Subject: Panel-handling robot for our rental fleet

Hello,

We rent handling cells to furniture makers. We need a six-axis handling robot on its own pedestal, with a vacuum gripper, to feed boards from stacks to edge banders. We would take 200 a year, at about EUR 55,000 each without the control cabinet.

It must carry 120 kg, gripper included, at 3.9 m from its turning axis to the wrist centre. Boards run from 600 x 300 mm to 2.4 x 1.2 m and weigh up to 45 kg. Stacks stand all round the robot, so there can be no dead sector. They start on pallet decks 150 mm above the floor and reach 1.6 m, and we pick from them out to 3.4 m from the turning axis. A quarter turn, fully loaded and stretched out, may take 3 s. Boards must land within 0.5 mm.

Our units move from site to site and get rough handling. The whole machine may weigh 2,600 kg, and its foot must fit in 1.4 x 1.4 m. Floors are 200 mm concrete and may be drilled. Halls are dusty, 5 to 40 °C; electrical housings need IP54. Operators crash robots: if the control fails at full speed and load, each of the three main axes must still come to rest inside the machine's own limits. Parts that are spent in such a crash are acceptable.

If the air fails, a faced board must stay held for 15 s. A site fitter should change the gripper in half an hour without re-teaching, and restore the robot's zero on site.

The tool flange must be ISO 9409-1-125-6-M10. Our cabinet, with 400 V servo drives, stands beside the robot. Air comes at 6 bar through a 12 mm hose.

Regards,
Fleet engineering

---

**What the stacks ask of the arm**

The gripper hangs 725 mm below the wrist centre when it points down: 215 mm to the flange and 510 mm to the foam's face. Boards lie between 150 and 1,600 mm, so the wrist centre works between 875 and 2,325 mm. The middle of that is 1,600 mm, and I put the shoulder axis at 1,605 mm: 645 mm in the robot and 960 mm of pedestal. At either end the wrist is then about 730 mm off the shoulder's height. Stretched, it still reaches 3.8 m from the turning axis, against the 3.4 m asked.

The 3.9 m are made of a 780 mm shoulder offset, a 1,350 mm link arm and a 1,770 mm forearm that lies 45 mm off its axis. A shorter offset of 350 mm would give a slimmer column, but would move 430 mm into the swinging links. The payload alone would then ask 120 x 9.81 x 0.43 = 506 N m more of A2, which has only 440 N m to spare.

**Holding a level arm**

Stretched level with full load, the links ask an estimated 11,500 N m of A2. A motor for that would be twice the size of the others. A counterweight half a metre behind the axis would need 6,100 / (9.81 x 0.5) = 1,240 kg to do the balancer's share, and would take the machine to 3.4 t.

So a bought gas-loaded cylinder pulls on a fork above the shoulder. With the link level its lever is 225 mm, and 27 kN gives 6,100 N m. That leaves 5,400 N m for a drive rated at 28 x 261 x 0.8 = 5,840 N m.

**One main motor, one wrist motor**

The price favours few kinds of expensive parts. A1, A2 and A3 share a 28 N m servo motor; A4, A5 and A6 share one of 8 N m. The wrist's three cycloidal reducers have one size, 190 mm. All motors have brakes.

- A1: the loaded arm has an inertia of some 4,800 kg m², an estimate. A quarter turn in 3 s needs 4 x 1.57 / 9 = 0.70 rad/s², or 3,350 N m. Through 195:1 the motor gives 4,370 N m continuously.
- A3: the payload, taken at the flange, asks 120 x 9.81 x 1.985 = 2,340 N m, and the arm itself some 1,900. The drive gives 5,650 N m.
- A5: board and gripper ask 45 x 9.81 x 0.74 + 55 x 9.81 x 0.6 = 650 N m. The drive gives 870 N m, and A4 gives 840.
- A6 gives 400 N m, enough for a 45 kg board held 0.9 m off centre.

Each main reducer's preloaded bearing pair is also the joint's bearing, so the link arm can hang on one side and leave the other free for motors.

**Keeping weight out of the wrist**

Motors at the wrist would make a simple drive. But moving those of A4 and A5 there from behind the elbow adds 2 x 10 x 9.81 x 2.13 = 418 N m at A2, nearly all its margin. They stay behind the elbow and drive through the hollow arm. Two coaxial tubes and a centre shaft carry the three motions into the wrist; the A6 motor sits inside the arm, on the gear plate.

The two long shafts measure 1,270 mm and turn at up to 4,200 rpm. A 34 x 2 steel tube would whirl at about 3,400 rpm, by (π/2)(r/L²)√(E/ρ), where r = 11.3 mm is the section's radius of gyration. The same size in carbon fibre stays clear up to about 6,000. Steel hubs are bonded in, and the front ones slide onto their splines.

**A full turn that still has an end**

A fixed stop on A1 would cost some 21 degrees for the width of dog and post. Instead, a dog on the column pushes a slider 95 mm along a trough in the base, which allows ±185 degrees. At full speed the arm carries ½ x 4,800 x 1.83² = 8.0 kJ. A 35 x 5 mm steel tube yields at 167 kN and takes that in 48 mm. If the motor still pushes at its peak, 72 x 195 x 0.8 = 11,230 N m or 34 kN at the slider, it takes 8,000 J / (167 - 34) kN = 60 mm: tubes and trough must be longer. The post runs straight and so slides toward the tip of the swinging dog, whose hold there must be checked. The slider is renewed after such a crash.

A2 and A3 have polyurethane blocks struck along their length. Their force rises from nothing to 30 MPa at half squeeze, so those of A2 take only about ½ x 70 x 55 mm x 30 MPa x 35 mm = 2.0 kJ of the arm's 4.0; A3's fall short likewise. Crush tubes must replace them, sized for a pushing motor and the arm's weight too, and their abutments and the lugs that strike them checked.

**Standing on a rented floor**

With the arm stretched, the weight of the whole machine acts about 0.8 m from the middle, outside a 1,240 mm floor plate. It must be anchored, and sixteen M16 anchors do that. The pedestal is a rolled tube, 800 x 10 mm, welded between plates with sixteen gussets. Sheet cladding guards the supply cables outside it. The robot sits on two pins and eight M24 bolts, so it can be changed without moving the pedestal.

**Castings at two hundred a year**

Dies don't pay at this volume. Base, column, link arm and wrist body are sand-cast ductile iron. Arm, wrist housing, swing housing and gear cover are A356: each kilogram at the arm's middle, 1.70 m from A2, asks 17 N m, so 26 kg more would use up the margin. Patterns mostly have 2 degrees of draft, and machined faces some 4 mm of stock. Most flat parts are laser or flame cut. Our own gears are hobbed in 16MnCr5, case-hardened and honed; the honing is sent out.

**Boards that don't cover the gripper**

The foam has 72 cells in two zones. At 0.6 bar of vacuum they hold 72 x 707 mm² x 0.06 = 3,050 N, seven times the heaviest board's weight. The smallest board covers 40 cells. Open cells would spoil a plain chamber, so each cell has a ball valve that shuts in a rush of air. Without power the ejectors keep running. If the air fails, a 4 l tank feeds them, and non-return valves then hold what vacuum is left.

**Hoses that wear, grippers that get hit**

Motor and signal cables rise through the hollow A1 reducer, with a coil in the base for its turn. The gripper's hose wears fastest, so it plugs in on the arm's flank and is changed alone. The gripper hangs from a neck plate on two pins and four M12 screws, so a new one comes back to the same place. All six axes have a gauge cartridge and a notch for zeroing.

The cabinet's cables plug into a sloping panel on a welded junction box, and the earth lead is screwed to its side. The resolver board has a sealed box of its own inside.

**Assembly and service**

The column, A1 reducer and base are joined first and set on the pedestal's pins. Link arm, balancer and arm follow. The wrist is shimmed on the bench and bolted on whole, then the long shafts are pushed in from behind. The gripper, the junction box and the cables come next, oil and zeroing last.

**Check against the brief**

The new stops and air tank aren't yet in the model that follows; both hold up its release.

- 120 kg at 3.9 m: the reach is met, at 3,901 mm; the load isn't shown yet. With the gripper hanging down, A2 has only 8% of continuous torque in hand, on estimated weights. A balancer charged at 20 °C also gives 5% less at 5 °C, which takes some 310 of the 440 N m to spare. The links must be weighed and the balancer's charge set for a cold hall; the motor temperature of A2 is to be tested.
- Stack heights at 3.4 m: met.
- No dead sector: met, 370 degrees.
- Quarter turn in 3 s: calculated, to be tested.
- 45 kg boards and the smallest size: met on paper; the gripper's estimated 55 kg leaves 65 kg.
- 0.5 mm placing: to be tested.
- Mass: met, 2,195 kg estimated against 2,600.
- Foot: met, 1,240 mm square against 1,400. The anchors' hold in the concrete is to be tested.
- Dust, temperature and IP54: to be tested.
- Crash stops: not met. The crush tubes have almost no reserve, and none for a motor that still pushes; the blocks of A2 and A3 take about half the blow. The new stops are to be tested.
- 15 s without air: to be tested. Raw board leaks and will let go sooner. The tank must feed the ejectors until the robot, warned by the pressure switch, has set such a board down; its size has to be worked out, and its weight comes off the payload.
- Gripper change and zeroing on site: provided for, to be timed.
- Moves and rough handling: not shown. Lifting points, a transport pose and the shocks on castings and reducers have to be worked out, then tried.
- Flange: met. Its threads, pin and recess follow the standard, and its rim is 160 mm across and 8 mm thick. Behind the rim it measures 150 mm, since a full 160 would run 0.5 mm into the heads of the reducer's screws. The gauge bridge is cut back round the rim.
- 400 V and air: met. The motors are made for 400 V, the ejectors for 6 bar, and the air union takes a 12 mm hose.
- EUR 55,000: not costed; quotes must settle it before release. Shared motors and reducers, sand castings and cut sheet serve it.

Two limits remain. The gripper and its hose can strike the hose rail inside A5's range, so the cell program must hold A5 above -86 degrees on that side. A4 and A6 have no hard stops and rely on software. Neither limit holds if the control fails, so both stay open: the rail must be moved clear of the gripper, and A4 and A6 need stops, unless the buyer, who is still to be asked, can guard them with independent safety limits in the cabinet.

design.py (build123d, millimetres) builds the pieces and their assembly, and ends with product, the parts list, where each made piece names the folder of its shop programs. Part 1 of 6:

FILE: design.py
"""Six-axis shelf-type handling robot, 120 kg at 3.9 m, on a clad pedestal, with a foam vacuum gripper for panels."""

import math
from bisect import bisect
from collections import defaultdict
from contextlib import contextmanager
from dataclasses import dataclass, replace
from functools import cache
from itertools import accumulate

from build123d import *


# ---------------------------------------------------------------- kinds of sizes

@dataclass(frozen=True, eq=False)
class Holes:
    """Like holes that start on a plane, whose normal points at the drill."""
    plane: Plane
    spots: list
    d: float
    depth: float
    kind: str = "drill"  # drill, tap or ream
    blind: bool = False
    sink: tuple = None  # counterbore or spot face: diameter, height above the plane

    @property
    def places(self):
        return [self.plane.location * Pos(*spot) for spot in self.spots]


@dataclass(frozen=True, eq=False)
class Seat:
    """A round face, bore or spigot, cut down to its plane. A fit has a finishing cut and a lead-in."""
    plane: Plane
    d: float
    depth: float
    island: float = 0
    fit: bool = False
    root: float = 0  # radius at the island's foot


@dataclass(frozen=True, eq=False)
class Scallops:
    """Seats for screw heads behind a round flange. A disc cutter of diameter d goes in from outside to each spot."""
    plane: Plane
    spots: list
    d: float
    depth: float


@dataclass(frozen=True, eq=False)
class Land:
    """An oblong face or pocket, cut down to its plane."""
    plane: Plane
    length: float
    width: float
    depth: float
    corner: float = 11


class Rim(Land):
    """An oblong that is left standing in its block."""


@dataclass(frozen=True, eq=False)
class Flange:
    """A flange on the edge from a to b, which runs anticlockwise. Its face has x outward from the bend, and y along the edge."""
    a: tuple
    b: tuple
    angle: float
    face: Face
    flanges: tuple = ()


@dataclass(frozen=True, eq=False)
class Sheet:
    """Sheet metal whose underside lies on the plane. All bends have an inner radius of BEND_RADIUS thicknesses."""
    plane: Plane
    thickness: float
    face: Face
    flanges: tuple = ()


@dataclass(frozen=True)
class Gear:
    """Involute teeth, of a gear or a spline."""
    module: float
    teeth: int
    width: float = 0
    shift: float = 0
    backlash: float = 0.08  # after honing

    @property
    def r(self):
        return self.module * self.teeth / 2

    @property
    def tip(self):
        return round(self.r + self.module * (1 + self.shift), 6)

    @property
    def root(self):
        return self.tip - 2.25 * self.module

    @property
    def bore(self):
        """Of a spline's hub, before it is broached."""
        return round(2 * self.tip - 3 * self.module, 6)


@dataclass(frozen=True, eq=False)
class Shaft:
    """A shaft along z, from start through (diameter, end) steps. A way is 1 or -1 along z."""
    start: float
    steps: list
    splines: list  # spline, where the neck for its hob begins, and the way to the end that it runs to
    rings: list  # size of a snap ring, the face that it holds, and the way from that face
    keys: list = ()  # diameter, key, middle
    gears: list = ()  # gear, start
    bore: float = 0

    @property
    def end(self):
        return self.steps[-1][1]


@dataclass(frozen=True)
class InputGear:
    """A main motor's pinion. A screw through it holds it against the end of the shaft."""
    gear: Gear
    length: float
    screw_length: float
    shank: float = 0
    sunk: float = 0  # depth of the recess for the screw's head


@dataclass(frozen=True)
class Key:
    """DIN 6885, with the depths of its ways in shaft and hub."""
    width: float
    height: float
    length: float
    in_shaft: float
    in_hub: float
    form: str = "A"  # B has square ends, and bears on its whole length

    @property
    def seat(self):
        return self.length if self.form == "A" else self.length + self.width + 3


@dataclass(frozen=True)
class Bearing:
    name: str
    bore: float
    d: float
    width: float


@dataclass(frozen=True)
class Motor:
    name: str
    flange: float
    body: float
    length: float
    pilot: float
    circle: float
    screw: int
    shaft: float
    shaft_length: float
    centre_thread: int
    key: Key
    rated: float
    peak: float
    kg: float
    socket: int  # the thread of its power socket


@dataclass(frozen=True, eq=False)
class Reducer:
    """A cycloidal reducer. Its output face lies on z = 0, and the motor is toward +z."""
    name: str
    limit: int  # N m, for starting and stopping
    d: float
    pilot: float
    face: float
    flange: tuple
    length: float
    discs: tuple
    bore: float
    case_spots: list
    case_screw: int
    carrier_spots: list
    carrier_screw: int
    pins: int
    pin_circle: float
    pin_d: float
    throw: float
    dowel: int  # one clocks the case, and one the carrier
    dowel_r: float  # on the carrier
    sun: Gear = None  # none: one eccentric in the middle, and no spur stage
    planet: Gear = None
    tapped: str = ""  # the part whose holes are threaded
    ports: tuple = ()  # for oil, in the rim of the case: angle, height

    @property
    def ratio(self):
        return 1 + self.pins * self.planet.teeth / self.sun.teeth if self.sun else 1 - self.pins


@dataclass(frozen=True)
class Holder:
    """A hose ring on a foot with two screws along x, set at an angle about z. A guide's ring is flared, and lets the hose slide and tilt."""
    bore: float
    height: float
    pitch: float = 60
    swivel: float = 0
    tapped: bool = False
    guide: bool = False

    @property
    def eye(self):
        return Pos(0, 0, self.height) * Rot(0, 0, self.swivel) * Rot(0, 90, 0)


@dataclass(frozen=True)
class Buffer:
    """A polyurethane block on a steel plate. It is struck along its length, and screwed from behind through a cast abutment."""
    width: float
    height: float
    length: float
    abutment: float

    @property
    def screws(self):
        return pair(self.width - 24)


@dataclass(frozen=True)
class Connector:
    """A rectangular socket and its hood. Sizes are across and along."""
    size: str
    flange: tuple
    screws: tuple
    window: tuple
    hood: tuple
    height: float
    gland: float

    @property
    def outlet(self):
        return facing(-Y, 0, -self.hood[1] / 2 - self.gland, self.height - self.gland / 2 - 10)


X, Y, Z = Vector(1, 0, 0), Vector(0, 1, 0), Vector(0, 0, 1)


def facing(normal, x=0, y=0, z=0, turn=0):
    plane = Plane((x, y, z), x_dir=Y if abs(normal.X) > 0.9 else X, z_dir=normal)
    return Plane(plane.location * Rot(0, 0, turn))


def polar(r, angle):
    return r * math.cos(math.radians(angle)), r * math.sin(math.radians(angle))


def ring(circle, count, first=0):
    return [polar(circle / 2, first + k * 360 / count) for k in range(count)]


def pair(pitch):
    return [(-pitch / 2, 0), (pitch / 2, 0)]


def corners(length, width):
    return [(u * length / 2, v * width / 2) for u, v in ((1, 1), (-1, 1), (-1, -1), (1, -1))]


def quartered(points):
    """Points of the first quadrant, mirrored all round."""
    half = points + [(-u, v) for u, v in points[::-1]]
    return half + [(-u, -v) for u, v in half]


def grid(us, vs):
    return [(u, v) for u in us for v in vs]


def spaced(pitch, count, middle=0):
    return [middle + pitch * (k - (count - 1) / 2) for k in range(count)]


def clusters(outer, inner, counts=(4, 2)):
    """Three groups of holes on two radii, between a reducer's cranks."""
    return [polar(r, a) for post in (60, 180, 300) for r, pitch, count in zip((outer, inner), (14, 20), counts) for a in spaced(pitch, count, post)]


def tapped(plane, spots, d, depth, blind=True, sink=None):
    return Holes(plane, spots, d, depth, "tap", blind, sink)


def cleared(plane, spots, screw, depth, sunk=0):
    return Holes(plane, spots, CLEARANCE[screw], depth, sink=(HEAD_ROOM[screw], sunk) if sunk else None)


def dowelled(plane, spot, d):
    return Holes(plane, [spot], d, DOWEL[d] / 2 + 0.5, "ream", True)


def case_dowel(reducer, plane):
    return dowelled(plane, (math.hypot(*reducer.case_spots[0]), 0), reducer.dowel)


def carrier_dowel(reducer, plane):
    return dowelled(plane, (-reducer.dowel_r, 0), reducer.dowel)


def oil_hole(plane, wall, spots=((0, 0),)):
    """For a taper plug, which sits flush."""
    return tapped(plane, spots, 14, wall, False)


def gauge_seat(axis, plane, wall, sink=(28, 5)):
    """The thread of a gauge cartridge, and the way for its pin."""
    return {f"{axis} gauge": tapped(plane, MIDDLE, 8, 13, sink=sink), f"{axis} gauge pin": Holes(plane, MIDDLE, 5, wall)}


def zero_notch(plane):
    """The point of a gauge cartridge's pin drops into it when its axis passes the mastering angle."""
    return Holes(plane, MIDDLE, 3, 3, blind=True)


# ---------------------------------------------------------------- standards

PITCH = {3: 0.5, 4: 0.7, 5: 0.8, 6: 1, 8: 1.25, 10: 1.5, 12: 1.75, 14: 1.5, 16: 2, 18: 1.5, 20: 2.5, 23: 1, 24: 3}  # M14, M18 and M23 are the fine threads of plugs
CLEARANCE = {3: 3.2, 4: 4.5, 5: 5.5, 6: 6.6, 8: 9, 10: 11, 12: 13.5, 16: 17.5, 20: 22, 24: 26}
HEAD = {3: 5.5, 4: 7, 5: 8.5, 6: 10, 8: 13, 10: 16, 12: 18, 16: 24}  # ISO 4762
SOCKET = {3: 2.5, 4: 3, 5: 4, 6: 5, 8: 6, 10: 8, 12: 10, 16: 14}
HEAD_ROOM = {5: 10, 6: 11, 8: 15, 10: 18, 12: 20, 16: 26, 24: 48}
CLINCH = {4: (5.4, 7.9, 2), 5: (6.4, 8.7, 2), 6: (8.7, 11, 4)}  # self-clinching nuts: hole, outside, height
DOWEL = {8: 16, 12: 28}  # lengths of those that lie half in each face
SNAP_RINGS = {15: (14.4, 1.2, 1.75), 20: (19.2, 1.2, 1.75), 30: (29, 1.5, 2.3), 45: (44, 1.5, 2.3)}  # flat wire, type SW: groove, thickness, width
RING_END = 3  # a shaft ends so far past the face that its ring holds
SHIMS, SHIM, FLOAT_SHIM = {15: 21, 30: 37, 37: 47}, 0.5, 1  # bores and outsides; each is picked at assembly, from 0.1 to nearly twice its thickness as drawn
CORD, CORD_GROOVE = 2, (1.6, 3)  # of O-rings; depth and width
MIDDLE = [(0, 0)]
STOCK = 4  # machining stock on castings
DRAFT = 2
LEAD = 0.6  # lead-in chamfer
PRESS = 0.02  # shafts that are pressed in are so much over size
K5 = 0.011  # and ground shafts, in bearings and keyed hubs, so much
SLIP = 0.04  # pins, spigots and pilots that slide in are so much under size
H5, R7 = 0.005, 0.025  # so much under size: a shaft on which needles run, and the bore of a hub that is shrunk on
M7, N7 = 0.012, 0.025  # and the seat of a bearing whose outer ring has one shoulder: small ones in steel or iron, and the others
PLAY, END_PLAY = 0.06, 0.1  # between parts that run on each other
BEND_RADIUS, K_FACTOR = 1.5, 0.43
GATE = (50, 24)  # the land that is left where a casting was gated

KEY_5, KEY_6, KEY_10 = Key(5, 5, 12, 3, 2.3, "B"), Key(6, 6, 25, 3.5, 2.8), Key(10, 8, 32, 5, 3.3)
SPLINE_15, SPLINE_19, SPLINE_30, SPLINE_45 = (Gear(0.8, teeth, shift=shift, backlash=0.03) for teeth, shift in ((16, 0.375), (22, 0), (35, 0.25), (54, 0.125)))  # centred on their tips
B6002, B6004, B6804 = Bearing("6002", 15, 32, 9), Bearing("6004", 20, 42, 12), Bearing("6804", 20, 32, 7)
B6906, B6909, B6828 = Bearing("6906", 30, 47, 9), Bearing("6909", 45, 68, 12), Bearing("6828", 140, 175, 18)

# ---------------------------------------------------------------- axes
# Column, link arm, arm and wrist are drawn in side view: x along the limb, y up, z toward the link arm's side.

PEDESTAL_HEIGHT = 960
SHOULDER = (780, 645)
LINK_LENGTH = 1350
FOREARM, FOREARM_Y = 1770, -45
FLANGE_X = 215
POSE = {"A1": 81, "A2": -67, "A3": 141, "A4": 0, "A5": 16, "A6": -9}  # the controller's angles
RANGE = {"A1": (-185, 185), "A2": (-120, 70), "A3": (-120, 155), "A4": (-350, 350), "A5": (-125, 125), "A6": (-350, 350)}
SPEED = {"A1": 105, "A2": 100, "A3": 107, "A4": 190, "A5": 180, "A6": 260}
PAYLOAD = 120
LINK_FACE = 150  # both output faces that carry the link arm
MASTERING = {"A2": -80, "A3": -110}  # where gauge and notch meet; on the other axes at 0
LONG_GAUGE, SHORT_GAUGE = 54, 28  # from a cartridge's seat to the face that has the notch

# ---------------------------------------------------------------- drives: ratings, ratios and inner sizes

MAIN_MOTOR = Motor("AC servo motor 400 V 5.5 kW, 28 N m and 20 A at rest, up to 4500 rpm, with 24 V brake and resolver", 192, 180, 240, 180, 215, 12, 32, 50, 12, KEY_10, 28, 72, 25, 40)
WRIST_MOTOR = Motor("AC servo motor 400 V 2 kW, 8 N m and 5.7 A at rest, up to 4500 rpm, with 24 V brake and resolver", 130, 126, 235, 110, 145, 8, 20, 40, 6, KEY_6, 8, 18, 10, 23)
MOTOR_FLANGE, MOTOR_PILOT = 14, 4
POWER_PINS = {"U": 1, "V": 2, "PE": 3, "brake+": 4, "brake-": 5, "W": 6}  # six-pole power socket: the third contact is the earth, which mates first and is joined to the shell
EFFICIENCY = 0.8

A1_REDUCER = Reducer("hollow two-stage cycloidal reducer 520", 12500, 520, 450, 390, (35, 90), 117, (36, 82), 140, ring(485, 16, 11.25), 16,
                     clusters(168, 125), 16, 52, 416, 12, 2.5, 12, 146, Gear(2, 84, 14), Gear(2, 51, 14), "carrier", [(135, 49)])
A2_REDUCER = Reducer("two-stage cycloidal reducer 395", 17500, 395, 340, 296, (8, 95), 112, (32, 80), 50, ring(365, 20, 9), 12,
                     clusters(126, 97, (3, 1)), 16, 52, 316, 12, 1.8, 12, 68, Gear(1.5, 20, 16), Gear(1.5, 100, 14), "case")
A3_REDUCER = Reducer("two-stage cycloidal reducer 325", 12250, 325, 275, 240, (20, 70), 88, (28, 64), 44, ring(300, 20, 9), 12,
                     clusters(102, 76, (6, 2)), 12, 58, 254, 10, 1.3, 12, 57, Gear(1.5, 18, 16), Gear(1.5, 78, 14), "carrier", [(18, 45), (198, 45)])
ROLL_REDUCER = Reducer("hollow cycloidal reducer 190, front flange", 1950, 190, 156, 136, (6, 22), 58, (16, 40), 45, ring(172, 12, 15), 8,
                       ring(108, 10, 18), 10, 40, 144, 5, 1, 8, 54)
BEND_REDUCER = replace(ROLL_REDUCER, name="hollow cycloidal reducer 190, rear flange", flange=(34, 50))
FLANGE_REDUCER = replace(ROLL_REDUCER, name="hollow cycloidal reducer 190, tapped output", carrier_spots=ring(108, 12, 15), carrier_screw=8, pins=60, throw=0.7, tapped="carrier")
CARRIER_RECESS = 5  # centres the driven part
CRANK_START = 7  # from the output face
CRANK_SPLINE, CRANK_MOUTH = (11, 54), 50  # a wrist reducer's input: from and to, and the recess at both ends
SPUR_GAP = 2  # between a reducer's back and its spur gears

A1_PINION, A1_WHEEL = Gear(2.5, 24, 28), Gear(2.5, 144, 24)
WRIST_PINION, WRIST_WHEEL = Gear(2, 20, 18), Gear(2, 68, 18)
A6_PINION, A6_WHEEL = Gear(1.5, 65, 12), Gear(1.5, 69, 12)
A5_MITRE, A6_MITRE = Gear(2, 29, 10, backlash=0.12), Gear(2, 20, 9, backlash=0.12)
A5_MITRE_BACK, A6_MITRE_BACK = 55, 28  # mounting distances
A5_MITRE_FRONT, A6_MITRE_FRONT = 33, 16  # from the apex to the hub
MITRE_WEB = 4  # the least metal between a mitre gear's rim and its hub
A5_MITRE_RING, A6_MITRE_RING = A5_MITRE_FRONT - SHIM, A6_MITRE_FRONT - SHIM
SHAFT_OFFSET = WRIST_PINION.r + WRIST_WHEEL.r
CROSS_X = A6_PINION.r + A6_WHEEL.r  # the second cross shaft, from A5
A4_TUBE, A5_TUBE, A6_SHAFT, NEEDLE_D = (45, 33), (30, 20), 15, 21

# ---------------------------------------------------------------- hoses and their holders

THICK_HOSE = 69
CABLE_HOSE, TOOL_HOSE, TRUNK, A6_CABLES = 42, 28.5, 36, 11.5
THICK_HOLDER, CABLE_HOLDER, TOOL_HOLDER, TRUNK_HOLDER = Holder(THICK_HOSE, 70), Holder(CABLE_HOSE, 55), Holder(TOOL_HOSE, 45), Holder(TRUNK, 60)
THICK_GUIDE, CABLE_GUIDE = (replace(size, bore=size.bore + 16, guide=True) for size in (THICK_HOLDER, CABLE_HOLDER))
FOOT_HOLDER, ELBOW_HOLDER = Holder(CABLE_HOSE, 103, 88, 75), Holder(CABLE_HOSE, 45, tapped=True)
HOLDER_FOOT, HOLDER_SCREWS = 12, pair(THICK_HOLDER.pitch)
BRACKET_T, BRACKET_SCREWS = 8, grid([0], spaced(40, 2))
BRACKET_FACE = facing(X, 40, z=95, turn=90)  # where a holder sits on the angle bracket

# ---------------------------------------------------------------- pedestal

FLOOR_SIDE, FLOOR_T, FLOOR_CORNER = 1240, 30, 70
ANCHORS = ring(1154, 12) + corners(1054, 1054)
HEAD_D, HEAD_T, TOP_D, TOP_T = 1100, 27, 1080, 35  # both are faced flat
HEAD_Z = PEDESTAL_HEIGHT - TOP_T - HEAD_T
TOP_BOLTS = quartered([(492, 65), (65, 492)])
EARTH_SCREW = (-235, -440)
TUBE_D, TUBE_WALL = 800, 10
GUSSET, GUSSET_ANGLES = (135, 220, 12), spaced(45, 8)
CLADDING_T, CLADDING_SPAN, CLADDING_HEIGHT = 2, 178.5, PEDESTAL_HEIGHT + 5 - FLOOR_T
CLADDING_SCREWS = spaced(75, 3)
TOP_NOTCH, FOOT_NOTCH = (3.5, 100), (-53, -39, 135)  # degrees and heights

# ---------------------------------------------------------------- end stops, all

# Stretched out, with full load and at full speed, A1 brings 8.0 kJ to its stop, A2 4.0 and A3 1.3.
# Squeezed by half, where its force has risen to 30 MPa, a buffer of A2 takes only 2.0 kJ, and one of A3 0.7: that is at 163 degrees, where the wrist is still clear of the column.
BUFFERS, BUFFER_PLATE = {"A2": Buffer(70, 55, 70, 45), "A3": Buffer(55, 35, 50, 30)}, 12
STOP_LEAD = 9.5  # degrees from the middle of a stop's lug at the end of its range to the buffer's face
# A1 turns more than once round: the column's dog drags a slider along a trough in the base, until one of its two steel tubes meets the trough's end.
# A tube yields at 167 kN, and so takes 8.0 kJ in 48 mm; the post then bears 400 MPa. The slider is changed after such a crash.
DRAG_R, DRAG_TRAVEL, DRAG_FLOOR, DRAG_PLAY = 330, 95, 236, 0.3
DRAG_FOOT, DRAG_POST, DRAG_ROOT = (80, 104, 44), (54, 90), 3  # width, length, height; diameter, height; radius at the post's root
DRAG_WEB, DRAG_JAW, DRAG_SOCKET = 60, 52, 5  # between the tubes; width of the room in which each folds; depth of its socket
CRUSH_TUBE, CRUSH = (35, 5, 80), 48  # diameter, wall, free length
TROUGH = (DRAG_FOOT[0] + DRAG_PLAY, DRAG_WEB + 2 * (DRAG_TRAVEL + CRUSH_TUBE[2]), DRAG_FOOT[2] + DRAG_PLAY)
TROUGH_RIM, TROUGH_TOP = (132, TROUGH[1] + 60, 35), facing(Z, DRAG_R, z=DRAG_FLOOR + TROUGH[2])
TROUGH_COVER_T, TROUGH_SCREWS = 15, grid(spaced(106, 2), spaced(55, 5))
DOG, DOG_R, DOG_WEB = (76, 295, 392), (315, 365), 320  # width at its root, from and to in height; from and to in radius; width of the web that ties it to the deck
A1_GAUGE = (DOG_R[1] - 3, 319)  # radius, height
A5_BUFFER, A5_BUFFER_SCREWS = (40, 44, 12), cleared(facing(Z, z=3), grid([0], spaced(26, 2)), 5, 3, 9)

# ---------------------------------------------------------------- base frame

BASE_TOP, BASE_WALL, FOOT_HEIGHT = 255, 16, 40
BASE_LEVELS = [(0, [(430, 234), (207, 366)]), (85, [(427, 232), (206, 363)]), (125, [(424, 180), (200, 310)]), (235, [(412, 162), (196, 288)]), (246, [(400, 154), (192, 276)])]
BASE_FOOT = [(438, 235), (430, 312), (312, 430), (197, 402)]
BASE_BOLTS = quartered([(390, 297), (297, 390)])
BASE_PINS = [(345, 345), (-345, -345)]
BASE_PIN = (20, 30)  # diameter, and length in each part
FORK_SLOT, FORK_PITCH, FORK_Z = (172, 80), 606, 180
BOX_Y, BOX_Z, BOX_WINDOW, BOX_SCREWS = -372, 128, (280, 130), corners(330, 100)
HATCH, HATCH_COVER, HATCH_SCREWS = facing(Z, 0, -331, 236), (360, 76, 3), corners(344, 60)
HATCH_OPENING = (300, 34, 12)  # a hand reaches the cables here
BASE_BORE = 130
BASE_ROOF = 222
BASE_HOLDER = facing(-Z, 0, -217, 190, turn=90)
BASE_SPIGOT = 160
A1_NOTCH = facing(-X, LONG_GAUGE - A1_GAUGE[0], z=A1_GAUGE[1])
BASE_CUTS = {
    "sole": Land(facing(-Z), 940, 940, STOCK + 3, 0),
    "pins": Holes(facing(Z, z=FOOT_HEIGHT + 2), BASE_PINS, BASE_PIN[0], FOOT_HEIGHT + 2 + STOCK, "ream"),
    "holder": tapped(BASE_HOLDER, HOLDER_SCREWS, 8, 16),
    "carrier": cleared(facing(-Z, z=BASE_ROOF + 2), A1_REDUCER.carrier_spots, 16, BASE_TOP - BASE_ROOF + STOCK, 5),
    "spigot": Seat(facing(Z, z=BASE_TOP + CARRIER_RECESS - 1), 420, STOCK + 2),
    "top": Seat(facing(Z, z=BASE_TOP), 420, CARRIER_RECESS - 1, BASE_SPIGOT - SLIP, True),
    "feet": cleared(facing(Z, z=FOOT_HEIGHT), BASE_BOLTS, 24, FOOT_HEIGHT, 5),
    "bore": Seat(facing(Z, z=BASE_ROOF - 2), BASE_BORE, BASE_TOP + CARRIER_RECESS + 1 - BASE_ROOF, fit=True),
    "box": tapped(facing(-Y, y=BOX_Y, z=BOX_Z), BOX_SCREWS, 8, 16),
    "hatch": tapped(HATCH, HATCH_SCREWS, 5, 11),
    "dowel": carrier_dowel(A1_REDUCER, facing(Z, z=BASE_TOP)),
    "trough rim": Land(TROUGH_TOP, TROUGH_RIM[0] + 4, TROUGH_RIM[1] + 4, STOCK + 2),
    "trough": Land(TROUGH_TOP.offset(-TROUGH[2]), *TROUGH, 8.5),
    "trough cover": tapped(TROUGH_TOP, TROUGH_SCREWS, 12, 28),
    "notch face": Land(facing(Z, A1_NOTCH.origin.X - 12, z=DOG[1] - 8), 24, 80, 45),
    "notch": zero_notch(A1_NOTCH),
    "gate": Land(facing(-Z, 452, z=30), 24, 80, 30),
}

# ---------------------------------------------------------------- rotating column

DECK_Y = BASE_TOP + A1_REDUCER.flange[1]
DECK_R, FLOOR_Y, A1_MOTOR_Y = 283, 448, 495
A1_MOTOR_ANGLE = 15
A1_MOTOR_X, A1_MOTOR_Z = polar(A1_PINION.r + A1_WHEEL.r, -A1_MOTOR_ANGLE)
A2_SEAT, A2_MOTOR_Z = LINK_FACE - A2_REDUCER.flange[1], -50
A2_WALL = 35  # between the motor and the reducer's oil: the motor's threads end blind in it
NOSE_R = 220
COLUMN_ROWS = [(-378, 440, 645, -135, 140, (3.6, 4.5), 0), (-290, 410, 668, -178, 160, (3.6, 4.5), 0), (-130, 390, 700, -222, 170, (3.4, 4.5), 0),
               (20, 390, 720, -240, 170, (3.2, 4.5), 0), (200, 390, 750, -245, 165, (3.2, 4.5), 0), (385, 400, 805, -235, 108, (3, 4.5), 0),
               (560, 420, 850, -200, 30, (3, 4.5), 0), (780, 425, 865, -150, 22, (3, 4.5), 0)]
COLUMN_ROOM = [(-356, 476, 610, -94, 98, (3.6, 4.5), 0), (-280, 426, 652, -164, 145, (3.6, 4.5), 0), (-130, 408, 684, -206, 152, (3.4, 4.5), 0),
               (20, 408, 704, -222, 152, (3.2, 4.4), 0), (200, 408, 733, -227, 147, (3.2, 4.4), 0), (385, 418, 787, -218, 90, (3, 4.4), 0),
               (560, 438, 832, -183, 12, (3, 4.5), 0), (690, 442, 843, -154, 6, (3, 4.5), 0)]
WELL_ROWS = [(y, -420, 140, -195, 88, (2.8, 3), 0) for y in (600, 800, 930)]  # up along y; across is -x
DECK_PROFILE = [(0, DECK_Y - 6), (205, DECK_Y - 6), (DECK_R, DECK_Y - 3), (DECK_R, 392), (DECK_R - 10, 404), (215, 444), (0, 470)]
GEAR_ROOF, TUBE_SEAL = 430, (BASE_BORE, 150, 12)
WAVE_SPRING, SPRING_ROOM = (174, 158, 0.8, 6), 4  # outside, bore, thickness, waves: it preloads the centre gear's upper bearing, whose outer ring floats
GEAR_ROOM = [(0, 250), (205, 275), (221, 335), (221, DECK_Y + 25), (202, DECK_Y + 25), (202, GEAR_ROOF - 10), (192, GEAR_ROOF), (0, GEAR_ROOF)]
GEAR_DOME = [(0, 380), (250, 380), (236, 408), (212, FLOOR_Y), (132, FLOOR_Y), (122, FLOOR_Y + 17), (0, FLOOR_Y + 17)]
SIDE_WINDOW = [(-165, 600, 34), (-50, 615, 44)]
HOSE_PORT, A2_CABLE_PORT = (-215, 505, 40), (455, 690, 42)
TAIL_PIN, TAIL_Z, BALANCER_Z = (-305, 612), 200, 235
PIN_D, TAIL_BORE, TAIL_SCREWS = 45, 50, grid([0], spaced(24, 2))
TAIL_PAD = (-300, 672, 150)
A2_STOP, STOP_TOP = (268, 138), LINK_FACE - 10  # radius, angle
A2_NOTCH = Plane(Pos(*SHOULDER) * Pos(*polar(*A2_STOP), STOP_TOP))
COLUMN_POST = (480, 803, 135)
RIM_BOSS = facing(Y, -25, 752, 106)  # on the near rim of the motor's well
TAIL_HOLDER = facing(-Z, -315, 555, -185, turn=127)
TRAY_SCREWS = [polar(271, a) for a in (25, 55, 85, 115, 145, 175)]
A2_FACE, A2_MOTOR_FACE = facing(Z, *SHOULDER, A2_SEAT), facing(-Z, *SHOULDER, A2_MOTOR_Z)
A1_MOTOR_FACE = facing(Y, A1_MOTOR_X, A1_MOTOR_Y, A1_MOTOR_Z)
STAY_FACE = facing(Y, -100, FLOOR_Y + 17)
COLUMN_CUTS = {
    "deck": Seat(facing(-Y, y=DECK_Y), 2 * DECK_R + 10, 8),
    "A1 pilot": Seat(facing(-Y, y=DECK_Y + 29), A1_REDUCER.pilot, 29, fit=True),
    "centre bearing": Seat(facing(-Y, y=FLOOR_Y + SPRING_ROOM), B6828.d, B6828.width + SPRING_ROOM, fit=True),
    "tube seal": Seat(facing(-Y, y=FLOOR_Y + 18), TUBE_SEAL[1], 18 - SPRING_ROOM, fit=True),
    "A1 case": tapped(facing(-Y, y=DECK_Y), A1_REDUCER.case_spots, 16, 29),
    "tray": tapped(facing(-Y, y=DECK_Y), TRAY_SCREWS, 8, 16),
    "A1 dowel": case_dowel(A1_REDUCER, facing(-Y, y=DECK_Y)),
    "A1 oil": oil_hole(facing(Y, y=FLOOR_Y), FLOOR_Y - GEAR_ROOF, [polar(155, a) for a in (80, 105)]),  # filler and vent: the oil stands over the motor's pinion
    **gauge_seat("A1", facing(-Z, y=A1_GAUGE[1], z=-A1_GAUGE[0]), DOG_R[1] - DOG_R[0]),
    "tail pad": Land(facing(Y, TAIL_PAD[0], TAIL_PAD[1]), 70, 230, 10),
    "rest": Land(facing(Y, SHOULDER[0] - 110, SHOULDER[1] + NOSE_R - 2, 30), 360, 260, 12, 0),  # a flat to stand on while the deck is milled
    "A1 motor face": Land(A1_MOTOR_FACE, MAIN_MOTOR.flange + 6, MAIN_MOTOR.flange + 6, STOCK + 2, 36),
    "A1 motor pilot": Seat(A1_MOTOR_FACE.offset(-5), MAIN_MOTOR.pilot, 5),
    "A1 motor": tapped(A1_MOTOR_FACE, ring(MAIN_MOTOR.circle, 4, 45), 12, 26),
    "stay": tapped(STAY_FACE, BRACKET_SCREWS, 8, 17),
    "tail holes": tapped(facing(Y, TAIL_PAD[0], TAIL_PAD[1], turn=90), pair(TAIL_PAD[2]), 12, 12),
    "rim hole": tapped(RIM_BOSS, MIDDLE, 10, 16, sink=(24, 8)),
    "nose hole": tapped(facing(Y, SHOULDER[0], SHOULDER[1] + NOSE_R - 2, -34), MIDDLE, 16, 20),
    "A2 face": Seat(A2_FACE, 420, STOCK + 2),
    "A2 pilot": Seat(A2_FACE.offset(-37), A2_REDUCER.pilot, 37, fit=True),  # down past the reducer's spur gears
    "tail face": Seat(facing(Z, *TAIL_PIN, TAIL_Z), 130, STOCK + 2),
    "tail bore": Seat(facing(Z, *TAIL_PIN, TAIL_Z - TAIL_BORE), PIN_D, TAIL_BORE, fit=True),
    "tail pin": tapped(facing(Z, *TAIL_PIN, TAIL_Z - TAIL_BORE), TAIL_SCREWS, 8, 17),
    "post": tapped(facing(Z, *COLUMN_POST), MIDDLE, 12, 16, sink=(48, 6)),
    "stop face": Seat(A2_NOTCH, 110, STOCK),
    "A2 notch": zero_notch(A2_NOTCH),
    "A2 dowel": case_dowel(A2_REDUCER, A2_FACE),
    "A2 motor face": Seat(A2_MOTOR_FACE, 270, STOCK + 2),
    "A2 motor pilot": Seat(A2_MOTOR_FACE.offset(-5), MAIN_MOTOR.pilot, 5, fit=True),
    "A2 motor": tapped(A2_MOTOR_FACE, ring(MAIN_MOTOR.circle, 4, 45), 12, 24),
    "A2 case": cleared(A2_MOTOR_FACE, A2_REDUCER.case_spots, 12, A2_SEAT - A2_MOTOR_Z, 8),
    "A2 oil": tapped(A2_MOTOR_FACE, ring(300, 2, 30), 18, A2_WALL, False, (26, 8)),
    "holder land": Land(TAIL_HOLDER, 120, 66, 12),
    "holder": tapped(TAIL_HOLDER, HOLDER_SCREWS, 8, 16),
    "gate": Land(facing(Z, SHOULDER[0] + NOSE_R + 14, SHOULDER[1], -16), 24, 80, 32),
}

# ---------------------------------------------------------------- link arm

LINK_PARTING, LINK_WALL, HUB_R, HUB_TOP, ELBOW_R = 192, 14, 198, 196, 165
LINK_ROWS = [(-10, -165, 150, 152, 340, (3.4, 3), 192), (150, -183, 136, 154, 384, (3.4, 3), 192), (350, -183, 122, 162, 406, (3.4, 2.4), 192),
             (600, -174, 106, 168, 412, (3.4, 2.4), 192), (850, -170, 108, 168, 392, (3.4, 2.4), 192), (1050, -170, 128, 163, 346, (3.6, 2.4), 192),
             (1200, -167, 152, 156, 292, (4, 3), 192), (1350, -162, 162, 153, 246, (5, 4), 192)]
FORK_PIN, FORK_R, FORK_SIDES = (-30, 224), 64, (166, 325)
FORK_GAP, ROD_EYE = 64, 55  # the eye floats on its pin between the cast cheeks
ELBOW_POCKET, POCKET_FLOOR, ELBOW_TOP = [(LINK_LENGTH, 0, 134), (1205, -8, 62)], 182, 236
LINK_BOSSES = [(x, y, 406) for x in (395, 548) for y in (-118, 38)]
LINK_CLIP_HOLES = [(1053, 83, 331), (1098, 83, 321)]
LINK_HOLDERS = [facing(Z, 165, -14, 396), facing(Z, 1060, -10, 360)]
A3_STOP = (235, 24)  # on the arm: radius, angle
LUGS = {"A2": (0, *A2_STOP, 1), "A3": (LINK_LENGTH, *A3_STOP, -1)}  # the column's lug and the arm's: hub, radius, angle, and the way that it goes round the link arm
BUFFER_PAD, ABUTMENT_ROOT, LINK_RIB = 147, 144, 188  # heights


def lug_place(axis, angle):
    """Where the lug that has the axis' notch lies on the link arm, at an angle of the axis."""
    x, r, first, sense = LUGS[axis]
    return Pos(x, 0) * Rot(0, 0, first + sense * angle) * Pos(r, 0)


def abutment_place(axis, end, side):
    """The middle of the face that carries a buffer; y points into the abutment."""
    return lug_place(axis, end + side * STOP_LEAD) * Rot(0, 0, 90 - 90 * side * LUGS[axis][3]) * Pos(0, BUFFERS[axis].length + BUFFER_PLATE)


def abutment_cuts(size, place):
    """Its face, its back, and the holes for the buffer's screws."""
    sides = [Land(Plane(place * facing(-Z, y=y, z=ABUTMENT_ROOT).location), size.width + 36, 24, size.height + 8) for y in (-12, size.abutment + 12)]
    return [*sides, cleared(Plane(place * facing(Y, y=size.abutment, z=STOP_TOP - size.height / 2).location), size.screws, 8, size.abutment)]


ABUTMENTS = [(BUFFERS[axis], abutment_place(axis, end, side)) for axis in LUGS for end, side in zip(RANGE[axis], (-1, 1))]
GAUGE_EARS = {axis: lug_place(axis, MASTERING[axis]) for axis in LUGS}
RIM_PADS = (48, -52)
RIM_HOLES = [tuple((Rot(0, 0, a) * Pos(ELBOW_R + 10, v)).position)[:2] for a in RIM_PADS for v in spaced(25, 4)]
FOOT_CLAMP, ELBOW_CLAMP = facing(Z, -24, -35, HUB_TOP, turn=-90), facing(Z, 1090, -8, POCKET_FLOOR)
LINK_SPIGOT, PIN_SCREWS = 80, pair(68)
LINK_CUTS = {
    "A2 spigot": Seat(facing(-Z, z=LINK_FACE - CARRIER_RECESS + 1), 100, STOCK + 2),
    "A2 face": Seat(facing(-Z, z=LINK_FACE), 2 * HUB_R + 4, CARRIER_RECESS - 1, LINK_SPIGOT - SLIP, True),
    "A2 carrier": tapped(facing(-Z, z=LINK_FACE), A2_REDUCER.carrier_spots, 16, 31),
    "A3 spigot": Seat(facing(-Z, LINK_LENGTH, z=LINK_FACE - CARRIER_RECESS + 1), 100, STOCK + 2),
    "A3 face": Seat(facing(-Z, LINK_LENGTH, z=LINK_FACE), 2 * ELBOW_R + 2, CARRIER_RECESS - 1, LINK_SPIGOT - SLIP, True),
    **{f"{axis} dowel": carrier_dowel(size, facing(-Z, x, z=LINK_FACE)) for axis, size, x in (("A2", A2_REDUCER, 0), ("A3", A3_REDUCER, LINK_LENGTH))},
    **{f"abutment {k + 1} {name}": cut for k, abutment in enumerate(ABUTMENTS) for name, cut in zip(("face", "back", "screws"), abutment_cuts(*abutment))},
    "gate": Land(facing(-Z, LINK_LENGTH + ELBOW_R + 14, 0, LINK_PARTING + 16), 24, 80, 32),
    "A3 carrier": cleared(facing(Z, LINK_LENGTH, z=POCKET_FLOOR - 2), A3_REDUCER.carrier_spots, 12, POCKET_FLOOR - 2 - LINK_FACE, 5),
    "pin recess": Seat(facing(Z, *FORK_PIN, FORK_SIDES[1] - 15), 92, 20),
    "pin bore": Holes(facing(Z, *FORK_PIN, FORK_SIDES[1] - 15), MIDDLE, PIN_D, FORK_SIDES[1] - 15 - FORK_SIDES[0], "ream"),
    "pin screws": tapped(facing(Z, *FORK_PIN, FORK_SIDES[1] - 15, turn=-55), PIN_SCREWS, 8, 16),
    "bosses": tapped(facing(Z, z=LINK_BOSSES[0][2]), [spot[:2] for spot in LINK_BOSSES], 12, 12, sink=(40, 12)),
    **{f"holder land {k + 1}": Land(face, 110, 60, 14) for k, face in enumerate(LINK_HOLDERS)},
    **{f"holder {k + 1}": tapped(face, HOLDER_SCREWS, 8, 16) for k, face in enumerate(LINK_HOLDERS)},
    "foot clamp": tapped(FOOT_CLAMP, pair(FOOT_HOLDER.pitch), 8, 16),
    "elbow clamp": cleared(-ELBOW_CLAMP.offset(-16), HOLDER_SCREWS, 8, 16, 8),
    **{name: cut for axis, ear in GAUGE_EARS.items() for name, cut in gauge_seat(axis, Plane(ear).offset(STOP_TOP + LONG_GAUGE), 44).items()},
    "rim pads": Holes(facing(Z, LINK_LENGTH, z=LINK_PARTING + 8), RIM_HOLES, 8.5, LINK_PARTING + 2 - LINK_FACE),
    **{f"clip hole {k + 1}": tapped(Plane(spot, z_dir=(0.2, 0.45, 0.87)), MIDDLE, 6, 9) for k, spot in enumerate(LINK_CLIP_HOLES)},
}

# ---------------------------------------------------------------- arm

ARM_REAR, ARM_FRONT, ARM_R, ARM_WALL, ARM_BORE = -243, 940, 129, 11, 220
ARM_ROWS = [(-252, -228, 128, -78, 78, 7, 0), (-100, -224, 140, -90, 78, 6.5, 0), (40, -218, 150, -102, 78, 5.5, 0), (200, -210, 138, -112, 92, 4, 0),
            (420, -194, 108, -124, 120, 2.6, 0), (680, -177, 87, -127, 127, 2.1, 0), (860, -174, 84, -129, 129, 2, 0), (949, -174, 84, -129, 129, 2, 0)]
A3_FACE, A3_MOTOR_FACE = facing(Z, z=LINK_FACE - A3_REDUCER.flange[1]), facing(-Z, z=-118)
A3_WALL, A3_SEAL, A3_SEAL_Z = (26, 41), (35, 47, 7), 18  # they shut the oil off from the hollow arm
REAR_MOTOR_FACES = [facing(-X, ARM_REAR, FOREARM_Y + side * SHAFT_OFFSET) for side in (1, -1)]
ARM_MOUTH = facing(X, ARM_FRONT, FOREARM_Y)
ARM_CIRCLE, ARM_DOWEL = 236, 97.5  # the screws of the extension, and the angle of the dowel at each of its ends
RAIL_PADS = [(-170, 150), (330, 132), (800, 102)]
ARM_THICK_HOLDER, ARM_THIN_HOLDER = facing(Y, 580, 102, 55, turn=90), facing(Y, 400, 116, 50, turn=90)
CABLE_CLIPS = [facing(-Z, -190, 80, -92)]
TOOL_CLIPS = [facing(-Z, 260, -150, -112), facing(-Z, -180, -175, -88)]
ARM_CLIPS = CABLE_CLIPS + TOOL_CLIPS
ARM_PORT = (660, FOREARM_Y, 55)  # a hand reaches the plugs of the A6 motor here
PORT_FACE, PORT_SCREWS, PORT_COVER_D, PORT_COVER_T, GROMMET_HOLE = facing(-Z, *ARM_PORT[:2], -130), ring(130, 4, 45), 148, 3, 32
ARM_EYE = (70, -245)
A3_NOTCH = facing(Z, *polar(*A3_STOP), STOP_TOP)
ARM_CUTS = {
    "A3 face": Seat(A3_FACE, 350, 16),
    "A3 pilot": Seat(A3_FACE.offset(-37), A3_REDUCER.pilot, 37, fit=True),  # down past the reducer's spur gears
    "seal": Holes(facing(Z, z=A3_WALL[1]), MIDDLE, A3_SEAL[1], A3_WALL[1] - A3_SEAL_Z, "ream"),
    "A3 case": tapped(A3_FACE, A3_REDUCER.case_spots, 12, 33),
    "A3 dowel": case_dowel(A3_REDUCER, A3_FACE),
    "stop face": Seat(A3_NOTCH, 90, STOCK),
    "A3 notch": zero_notch(A3_NOTCH),
    "eye": Holes(facing(Z, *ARM_EYE, 20), MIDDLE, 16, 40),
    "A3 motor face": Seat(A3_MOTOR_FACE, 280, STOCK + 2),
    "A3 motor pilot": Seat(A3_MOTOR_FACE.offset(-6), MAIN_MOTOR.pilot, 6, fit=True),
    "A3 motor": tapped(A3_MOTOR_FACE, ring(MAIN_MOTOR.circle, 4, 45), 12, 25),
    **{f"clip land {k + 1}": Land(face, 104, 50, 12) for k, face in enumerate(ARM_CLIPS)},
    **{f"clip {k + 1}": tapped(face, HOLDER_SCREWS, 8, 16) for k, face in enumerate(ARM_CLIPS)},
    "port face": Seat(PORT_FACE, PORT_COVER_D + 12, STOCK + 2),
    "port": tapped(PORT_FACE, PORT_SCREWS, 5, 11),
    "rear": Land(facing(-X, ARM_REAR, FOREARM_Y), 400, 180, 8, 0),
    **{f"A{k + 4} motor pilot": Seat(face.offset(-32), WRIST_MOTOR.pilot, 32, fit=True) for k, face in enumerate(REAR_MOTOR_FACES)},
    **{f"A{k + 4} motor": tapped(face, ring(WRIST_MOTOR.circle, 4, 45), 8, 19) for k, face in enumerate(REAR_MOTOR_FACES)},
    "front": Seat(ARM_MOUTH, 2 * ARM_R + 12, 8),
    "mouth": Seat(ARM_MOUTH.offset(-50), ARM_BORE, 50, fit=True),
    "extension": tapped(ARM_MOUTH, ring(ARM_CIRCLE, 12), 8, 22),
    "extension dowel": dowelled(ARM_MOUTH, polar(ARM_CIRCLE / 2, ARM_DOWEL), 8),
    **{f"post {k + 1}": tapped(facing(Y, *spot), MIDDLE, 10, 20) for k, spot in enumerate(RAIL_PADS)},
    "thick holder": tapped(ARM_THICK_HOLDER, HOLDER_SCREWS, 8, 16),
    "thin holder": tapped(ARM_THIN_HOLDER, HOLDER_SCREWS, 8, 16),
}

# ---------------------------------------------------------------- wrist, from the wrist centre

PLATE_X, HOUSING_X, A4_X = -750, -665, -195  # rear of the gear plate, rear of the housing, output face of A4
HOUSING_FRONT = A4_X - ROLL_REDUCER.flange[1]
WEB_X, A4_WALL_X = HOUSING_X + 52, -282  # the walls that keep the oil at the spur gears and at the A4 reducer
WALL_SEAL = (45, 62, 7)
HOUSING_PROFILE = [(0, HOUSING_X - 8), (ARM_R, HOUSING_X - 8), (ARM_R, -622), (122, -604), (106, -584), (103, -560), (103, -270), (108, -255), (108, HOUSING_FRONT + 8), (0, HOUSING_FRONT + 8)]
HOUSING_ROOM = [(0, -750), (66, -735), (70, HOUSING_X), (70, WEB_X - STOCK), (27, WEB_X - STOCK), (27, WEB_X + 23), (80, WEB_X + 25), (93, WEB_X + 45), (93, A4_WALL_X - 26),
                (82, A4_WALL_X - 14), (27, A4_WALL_X - 12), (27, A4_WALL_X + 3), (74, A4_WALL_X + 3), (74, -150), (0, -135)]
HOUSING_REAR, HOUSING_MOUTH = facing(-X, HOUSING_X), facing(X, HOUSING_FRONT)
GEAR_BORE = 150
PLATE_PINS = ring(200, 2, 60)  # clear of the oil ports
HOUSING_FLANGE = 35
HOUSING_SCREWS = cleared(facing(X, HOUSING_X + HOUSING_FLANGE), ring(ARM_CIRCLE, 12, 15), 8, HOUSING_FLANGE)
SPUR_OIL = [tapped(facing(side * Z, HOUSING_X + 18, z=side * (ARM_R - 3)), MIDDLE, 18, 54, False) for side in (1, -1)]  # filler and drain
A4_OIL = [oil_hole(facing(side * Z, A4_WALL_X + 13, z=side * 105.5), 32.5) for side in (1, -1)]
HOUSING_CUTS = {
    "rear": Seat(HOUSING_REAR, 2 * ARM_R + 24, 8),
    "gear room": Seat(facing(-X, WEB_X), GEAR_BORE, WEB_X - HOUSING_X),
    **{f"A{k + 4} pinion room": Seat(facing(-X, HOUSING_X + 47, side * SHAFT_OFFSET), 50, 47) for k, side in enumerate((1, -1))},
    "bearing": Seat(facing(-X, WEB_X + B6909.width), B6909.d - N7, B6909.width, fit=True),
    "rear seal": Seat(facing(-X, WEB_X + B6909.width + WALL_SEAL[2] + 0.5), WALL_SEAL[1], WALL_SEAL[2] + 0.5, fit=True),
    "pins": Holes(HOUSING_REAR, [(u, -v) for u, v in PLATE_PINS], 8, 14, "ream", True),
    "screws": cleared(HOUSING_REAR, HOUSING_SCREWS.spots, 8, 2 * HOUSING_FLANGE),
    "screw seats": Scallops(HOUSING_REAR.offset(-HOUSING_FLANGE - 46), ring(ARM_CIRCLE + 38, 12, 15), 56, 46),
    **{f"oil land {k + 1}": Land(facing(-X, HOUSING_X + HOUSING_FLANGE + 1, z=port.plane.offset(12).origin.Z), 100, 24, HOUSING_FLANGE + 1) for k, port in enumerate(SPUR_OIL)},
    "front": Seat(HOUSING_MOUTH, 228, 8),
    "pilot": Seat(HOUSING_MOUTH.offset(-42), ROLL_REDUCER.pilot, 42, fit=True),
    "case": tapped(HOUSING_MOUTH, ROLL_REDUCER.case_spots, 8, 22),
    "dowel": case_dowel(ROLL_REDUCER, HOUSING_MOUTH),
    "wall": Seat(facing(X, A4_WALL_X), 80, STOCK + 2),
    "front seal": Seat(facing(X, A4_WALL_X - WALL_SEAL[2]), WALL_SEAL[1], WALL_SEAL[2], fit=True),
}

TONGUE, TONGUE_R, NECK = 52, 70, 42  # half width, radius of the head, half height of the neck
WRIST_SPIGOT, CAP_D, SEAL_COLLAR = 94, 47, (62, 4)
TUBE_BEARING_X = -A5_MITRE_BACK - SHIM  # the front of the bearing that locates the A5 tube
BRIDGE_T, BRIDGE_EAR, BRIDGE_GAUGE, NOTCH_R = 20, 5, 11, 75  # a bridge on the case holds the cartridge of A4, and one that of A6
A4_NOTCH, A5_NOTCH = facing(-Z, A4_X - ROLL_REDUCER.flange[0] + BRIDGE_GAUGE, z=-NOTCH_R), facing(-Z, -116, z=-TONGUE)
A5_BUFFER_FACES = [facing(side * Y, -120, side * (NECK - 7.5)) for side in (1, -1)]
BODY_FLANGE = [(0, A4_X - 10), (70, A4_X - 6), (70, -174), (60, -166), (42, -152), (0, -152)]
BODY_CUTS = {
    "A5 spigot": Seat(facing(-Z, z=-TONGUE - CARRIER_RECESS + 1), 2 * TONGUE_R + 10, STOCK + 2),
    "A5 face": Seat(facing(-Z, z=-TONGUE), 2 * TONGUE_R + 10, CARRIER_RECESS - 1, WRIST_SPIGOT - SLIP, True),
    "gear room": Seat(facing(-Z, z=31), 88, 31 + TONGUE + CARRIER_RECESS),
    "A5 carrier": tapped(facing(-Z, z=-TONGUE), BEND_REDUCER.carrier_spots, 10, 16),
    "A5 dowel": carrier_dowel(BEND_REDUCER, facing(-Z, z=-TONGUE)),
    "A4 notch face": Land(A4_NOTCH, 40, 40, STOCK),
    "A4 notch": zero_notch(A4_NOTCH),
    "A5 notch face": Seat(A5_NOTCH, 36, STOCK),
    "A5 notch": zero_notch(A5_NOTCH),
    "side": Seat(facing(Z, z=TONGUE), 2 * TONGUE_R + 10, STOCK + 2),
    "zero mark": Land(facing(Z, -104, z=TONGUE - 4), 48, 8, 3, 4),
    "support": Seat(facing(Z, z=TONGUE - B6909.width), B6909.d - M7, B6909.width, fit=True),
    "support seal": Seat(facing(Z, z=TONGUE - B6909.width - WALL_SEAL[2]), WALL_SEAL[1], WALL_SEAL[2], fit=True),
    "sleeve room": Seat(facing(Z, z=30), 58, 3),
    **{f"buffer seat {k + 1}": Land(face, A5_BUFFER[0] + 1, A5_BUFFER[1] + 1, 9, 7) for k, face in enumerate(A5_BUFFER_FACES)},
    **{f"buffer {k + 1}": tapped(face, A5_BUFFER_SCREWS.spots, 5, 9) for k, face in enumerate(A5_BUFFER_FACES)},
    "A4 spigot": Seat(facing(-X, A4_X - CARRIER_RECESS + 1), 150, 8),
    "A4 face": Seat(facing(-X, A4_X), 150, CARRIER_RECESS - 1, WRIST_SPIGOT - SLIP, True),
    "A4 carrier": tapped(facing(-X, A4_X), ROLL_REDUCER.carrier_spots, 10, 16),
    "A4 dowel": carrier_dowel(ROLL_REDUCER, facing(-X, A4_X)),
    "collar room": Seat(facing(-X, A4_X), SEAL_COLLAR[0] + 1, CARRIER_RECESS),
    "tube bearing": Holes(facing(-X, A4_X), MIDDLE, B6906.d, TUBE_BEARING_X - A4_X, "ream", True),
    "hub room": Holes(facing(-X, TUBE_BEARING_X), MIDDLE, 43, 20),
    "cap": Holes(facing(X, TONGUE_R), MIDDLE, CAP_D, 34, "ream"),
}

HAND_R, EGG_R, CHEEK, COVER_Z, COVER_TOP = 97, 76, TONGUE + 3, 98, 126
A6_X = FLANGE_X - 16
A5_CASE_FACE, A6_CASE_FACE = facing(-Z, z=-TONGUE - BEND_REDUCER.flange[0]), facing(X, A6_X - FLANGE_REDUCER.flange[1])

FORK_ROOM = [(-150, 0), (-120, -135), (150, -122), (73, -25), (73, 25), (150, 122), (-120, 135)]  # the neck's buffers meet its flanks just past 125 degrees
SLEEVE_D, SLEEVE_FLANGE, SLEEVE_SCREWS = 45, (76, 10), ring(60, 4, 45)
COVER_SCREWS = [polar(74, a) for a in spaced(50, 4, 180)] + grid([25], spaced(146, 2)) + grid([CROSS_X], spaced(129, 2))
HAND_CUTS = {
    "A5 face": Seat(A5_CASE_FACE, 204, 14),
    "A5 pilot": Seat(facing(-Z, z=-TONGUE - 1), BEND_REDUCER.pilot, BEND_REDUCER.flange[0] - 1, fit=True),
    "A5 case": tapped(A5_CASE_FACE, BEND_REDUCER.case_spots, 8, 21),
    "A5 dowel": case_dowel(BEND_REDUCER, A5_CASE_FACE),
    **gauge_seat("A5", A5_NOTCH.offset(SHORT_GAUGE), 26),
    "oil": oil_hole(facing(-Z, 118, z=-COVER_Z), 31),
    "cover face": Land(facing(Z, 42, 0, COVER_Z), 300, 210, STOCK + 2, 0),
    **{f"sleeve flange {k + 1}": Seat(facing(Z, x, 0, COVER_Z - SLEEVE_FLANGE[1]), SLEEVE_FLANGE[0] + 1, SLEEVE_FLANGE[1] + STOCK) for k, x in enumerate((0, CROSS_X))},
    **{f"sleeve mouth {k + 1}": Seat(facing(Z, x, 0, COVER_Z - SLEEVE_FLANGE[1] - 3), SLEEVE_D, 3, fit=True) for k, x in enumerate((0, CROSS_X))},  # leads the O-ring in
    "sleeves": Holes(facing(Z, z=COVER_Z - SLEEVE_FLANGE[1]), [(0, 0), (CROSS_X, 0)], SLEEVE_D, 84, "ream", True),
    **{f"sleeve {k + 1}": tapped(facing(Z, x, 0, COVER_Z - SLEEVE_FLANGE[1]), SLEEVE_SCREWS, 5, 14) for k, x in enumerate((0, CROSS_X))},
    "cover": tapped(facing(Z, z=COVER_Z), COVER_SCREWS, 6, 15),
    "clamp holes": Holes(facing(Z, z=COVER_Z), COVER_SCREWS[:4], 5, COVER_Z - CHEEK),  # it is bolted down through these
    "A6 face": Seat(A6_CASE_FACE, 2 * HAND_R + 12, 8),
    "A6 pilot": Seat(A6_CASE_FACE.offset(-38), FLANGE_REDUCER.pilot, 38, fit=True),
    "gear room": Holes(A6_CASE_FACE.offset(-38), MIDDLE, 50, 58, blind=True),
    "A6 case": tapped(A6_CASE_FACE, FLANGE_REDUCER.case_spots, 8, 22),
    "A6 dowel": case_dowel(FLANGE_REDUCER, A6_CASE_FACE),
}
COVER_CUTS = {
    "face": Land(facing(-Z, 42, 0, COVER_Z), 300, 210, STOCK + 2, 0),
    "screws": cleared(facing(Z, z=COVER_TOP - 9), COVER_SCREWS, 6, COVER_TOP - 9 - COVER_Z, 10),
    "oil": oil_hole(facing(Z, -50, z=COVER_TOP), 8),
}

# ---------------------------------------------------------------- drive trains, all

A1_WHEEL_Z = 138  # from the reducer's output face
PINION_HUB, PINION_GAP, HOB_ROOM = 50, 6, 15  # hub diameter, its distance from the motor's face, run-out of the hob
A1_INPUT = InputGear(A1_PINION, A1_MOTOR_Y - PINION_GAP - BASE_TOP - A1_WHEEL_Z + 1, 60, sunk=12)
A2_INPUT = InputGear(A2_REDUCER.sun, LINK_FACE - A2_MOTOR_Z - PINION_GAP - A2_REDUCER.length - 1, 55)
A3_INPUT = InputGear(A3_REDUCER.sun, LINK_FACE - A3_MOTOR_FACE.origin.Z - PINION_GAP - A3_REDUCER.length - 1, 150, shank=A3_SEAL[0])
SEALED_BORE = 13  # the way of the screw through a shank passes the shaft seal: a bonded seal under the head shuts it
HOB_NECK = 9  # run-out of a spline's hob
SPIGOT, PLATE_SPIGOT, PLATE_T = 5, 20, HOUSING_X - PLATE_X
PLATE_SEAT = PLATE_X + PLATE_SPIGOT
EXTENSION_LENGTH, EXTENSION_BORE = FOREARM + PLATE_SEAT - ARM_FRONT, 214
EXTENSION_FLANGE, WASHER_ROOM = 22, 17  # the metal under the washers of its screws, and their counterbores
A5_WHEEL_X, A4_WHEEL_X, A6_WHEEL_Z = HOUSING_X + 3, HOUSING_X + 25, COVER_Z + 1
A5_HUB_X, A6_HUB_Z = HOUSING_X - B6909.width, COVER_Z - 12  # the ends of the hubs on which these wheels run
PINION_X = PLATE_SEAT - 45  # rear ends of the wrist's pinion shafts
# The drive shafts of A4 and A5 are carbon-fibre tubes: they turn at up to 4200 rpm, and would whirl at about 6000.
SHAFT_D, SHAFT_WALL, SHAFT_HUB, SHAFT_SPIGOT, GLUE_GAP = 34, 2, 50, 30, 0.1
FUNNEL, HUB_SPLINE = 10, 28  # the front hub finds the pinion's spline by itself
SHAFT_LENGTH = FOREARM + PINION_X + HUB_SPLINE + FUNNEL - ARM_REAR - PINION_GAP
THRUST_WASHER = (28, 1)  # one at each end of the A5 tube locates the A6 shaft
PINION_SEAL, SLEEVE_SEAL, A4_TUBE_SEAL, A5_TUBE_SEAL = (20, 35, 7), (30, 42, 7), (30, 37, 4), (15, 21, 3)

# ---------------------------------------------------------------- junction box: x across, y up, z out from the base
# It is IP54: its seams are welded, the panel lies on a gasket, and the cables leave through a membrane.

BOX_T, BOX_WIDTH, BOX_BOTTOM, BOX_TOP, BOX_DEPTH, LIP_PLAY = 3, 386, 25, 235, 222, 1.5
PANEL_SLOPE, PANEL_LENGTH, PANEL_FLAT = 40, 292, BOX_WIDTH / 2 + LIP_PLAY - BEND_RADIUS * BOX_T
PANEL_PLANE = Plane((Pos(0, BOX_TOP, BOX_T) * Rot(PANEL_SLOPE - 90, 0, 0)))
PANEL_FACE = PANEL_PLANE.offset(BOX_T)
RIM_T, RIM_GAP, RIM_GASKET_T, RIM_SPACER = 4, 2, 3, 8  # spacers keep the gasket squeezed by a third
RIM_PLANE, RIM_OPENING, RIM_EAR = PANEL_PLANE.offset(-RIM_GAP - RIM_T), (184, -280, -12), 8  # half width, from and to; radius round a screw
ENTRY, ENTRY_GRIP, ENTRY_SCREWS = (310, 160, 5), 0.6, grid(spaced(98, 4), spaced(146, 2, BOX_Z))
ENTRY_WAYS = {"motors": (-112, 138, 25), "earth": (-95, 94, 14), "air": (-35, 94, 12), "tool": (22, 142, 13)}  # x, y, diameter; sleeves are plugged with sealant there
MOTOR_SOCKET, TOOL_SOCKET, DATA_SOCKET, AIR_UNION = (-148, -82), (28, -85), (-88, -170), (-28, -245)
# Six modules, one for each motor, with three contacts of 40 A and four of 10 A. The earth goes by the frame.
MOTOR_CONNECTOR = Connector("24 B, six modules 3 x 40 A + 4 x 10 A, 830 V", (43, 140), (32, 130), (35, 112), (43, 120), 100, 40)
TOOL_CONNECTOR = Connector("16 A on a 16 B flange, modules 4 x 10 A, 50 V, and 8-pole screened Cat6A", (43, 113), (32, 103), (24, 73), (30, 80), 80, 25)
CONNECTORS = {"Motor": (MOTOR_CONNECTOR, MOTOR_SOCKET), "Tool": (TOOL_CONNECTOR, TOOL_SOCKET)}
SOCKET_TOP, DATA_SCREWS = 27, corners(22, 22)
BLANKS = {32: grid((-85, 90, 143), (-36, -85)), 25: [(-46, -186), *grid(spaced(48, 4, 88), [-245])], 8: [(90, -130)]}
SPARE_SOCKET, SQUARE_CAP, SQUARE_HOLE = (143, -132), (162, -205), 22
PANEL_SCREWS = grid((-182, -58, 162), (-11, -272)) + [(-182, -130)]
SPARE_SCREWS = grid((50, 96), [-218])  # they shut the fixing holes of optional sockets
PANEL_EARTH, UNION_HOLE = (-150, -200), 18.2
BOX_EARTHS = [facing(-X, -BOX_WIDTH / 2, *spot) for spot in ((70, 115), (48, 150))]  # to the pedestal, and to the cabinet
EARTH_BAR, EARTH_BAR_SCREWS, EARTH_WAYS = facing(Y, -110, BOX_BOTTOM + BOX_T, 60), pair(104), spaced(10, 8)
BOARD, BOARD_SCREWS, SPACER = (170, 100, 1.6), corners(158, 88) + [(0, -44), (0, 44)], 7
BOARD_SEAT = facing(Y, 89, BOX_BOTTOM + BOX_T, 72)
ENCLOSURE, ENCLOSURE_WALL, ENCLOSURE_LID, ENCLOSURE_SCREWS = (188, 120, 78), 3, 4, corners(179, 111)
GLAND_X, GLAND_Z, GLAND_D = spaced(22, 6, -15), 66, 16.8
GLANDS = [*[facing(Y, x, ENCLOSURE[1] / 2, GLAND_Z) for x in GLAND_X], facing(-X, -ENCLOSURE[0] / 2, -32, GLAND_Z)]
SIGNAL_CABLE, NET_CABLE = 5.4, 6.5

# ---------------------------------------------------------------- hose tray and rail

TRAY_T = 8
TRAY_THICK = [facing(Y, -320, DECK_Y, 255, turn=-52), facing(Y, 238, DECK_Y, 415)]
TRAY_THIN = [facing(Y, -53, DECK_Y, 325, turn=-8), facing(Y, 345, DECK_Y, 300)]
RAIL, RAIL_X, RAIL_Y = 45, (-230, 1510), 200
TIE_PITCH, TIES = 284, 7
RAIL_WASHER = (10.5, 30, 2.5)  # it bridges the slot
RAIL_CORE, RAIL_CAP_T = 10, 4

# ---------------------------------------------------------------- gripper: z up from the flange's face, y along it

TOOL_RIM, TOOL_FLANGE, TOOL_RECESS = (160, 8), (150, 16), 80  # ISO 9409-1-125-6-M10; behind its rim it clears the heads of the reducer's screws
TOOL_SCREWS, TOOL_PIN = ring(125, 6, 30), [(62.5, 0)]
FLANGE_SPIGOT = 80  # the reducer's O-ring lies just round it, inside all holes
ADAPTER_D, ADAPTER_LENGTH, ADAPTER_BORE, ADAPTER_TOP = 200, 150, 150, 20
ADAPTER_SCREWS, ADAPTER_DOWEL, ADAPTER_SEAT = ring(175, 6), (0, 87.5), 3  # it stands so deep in the neck plate
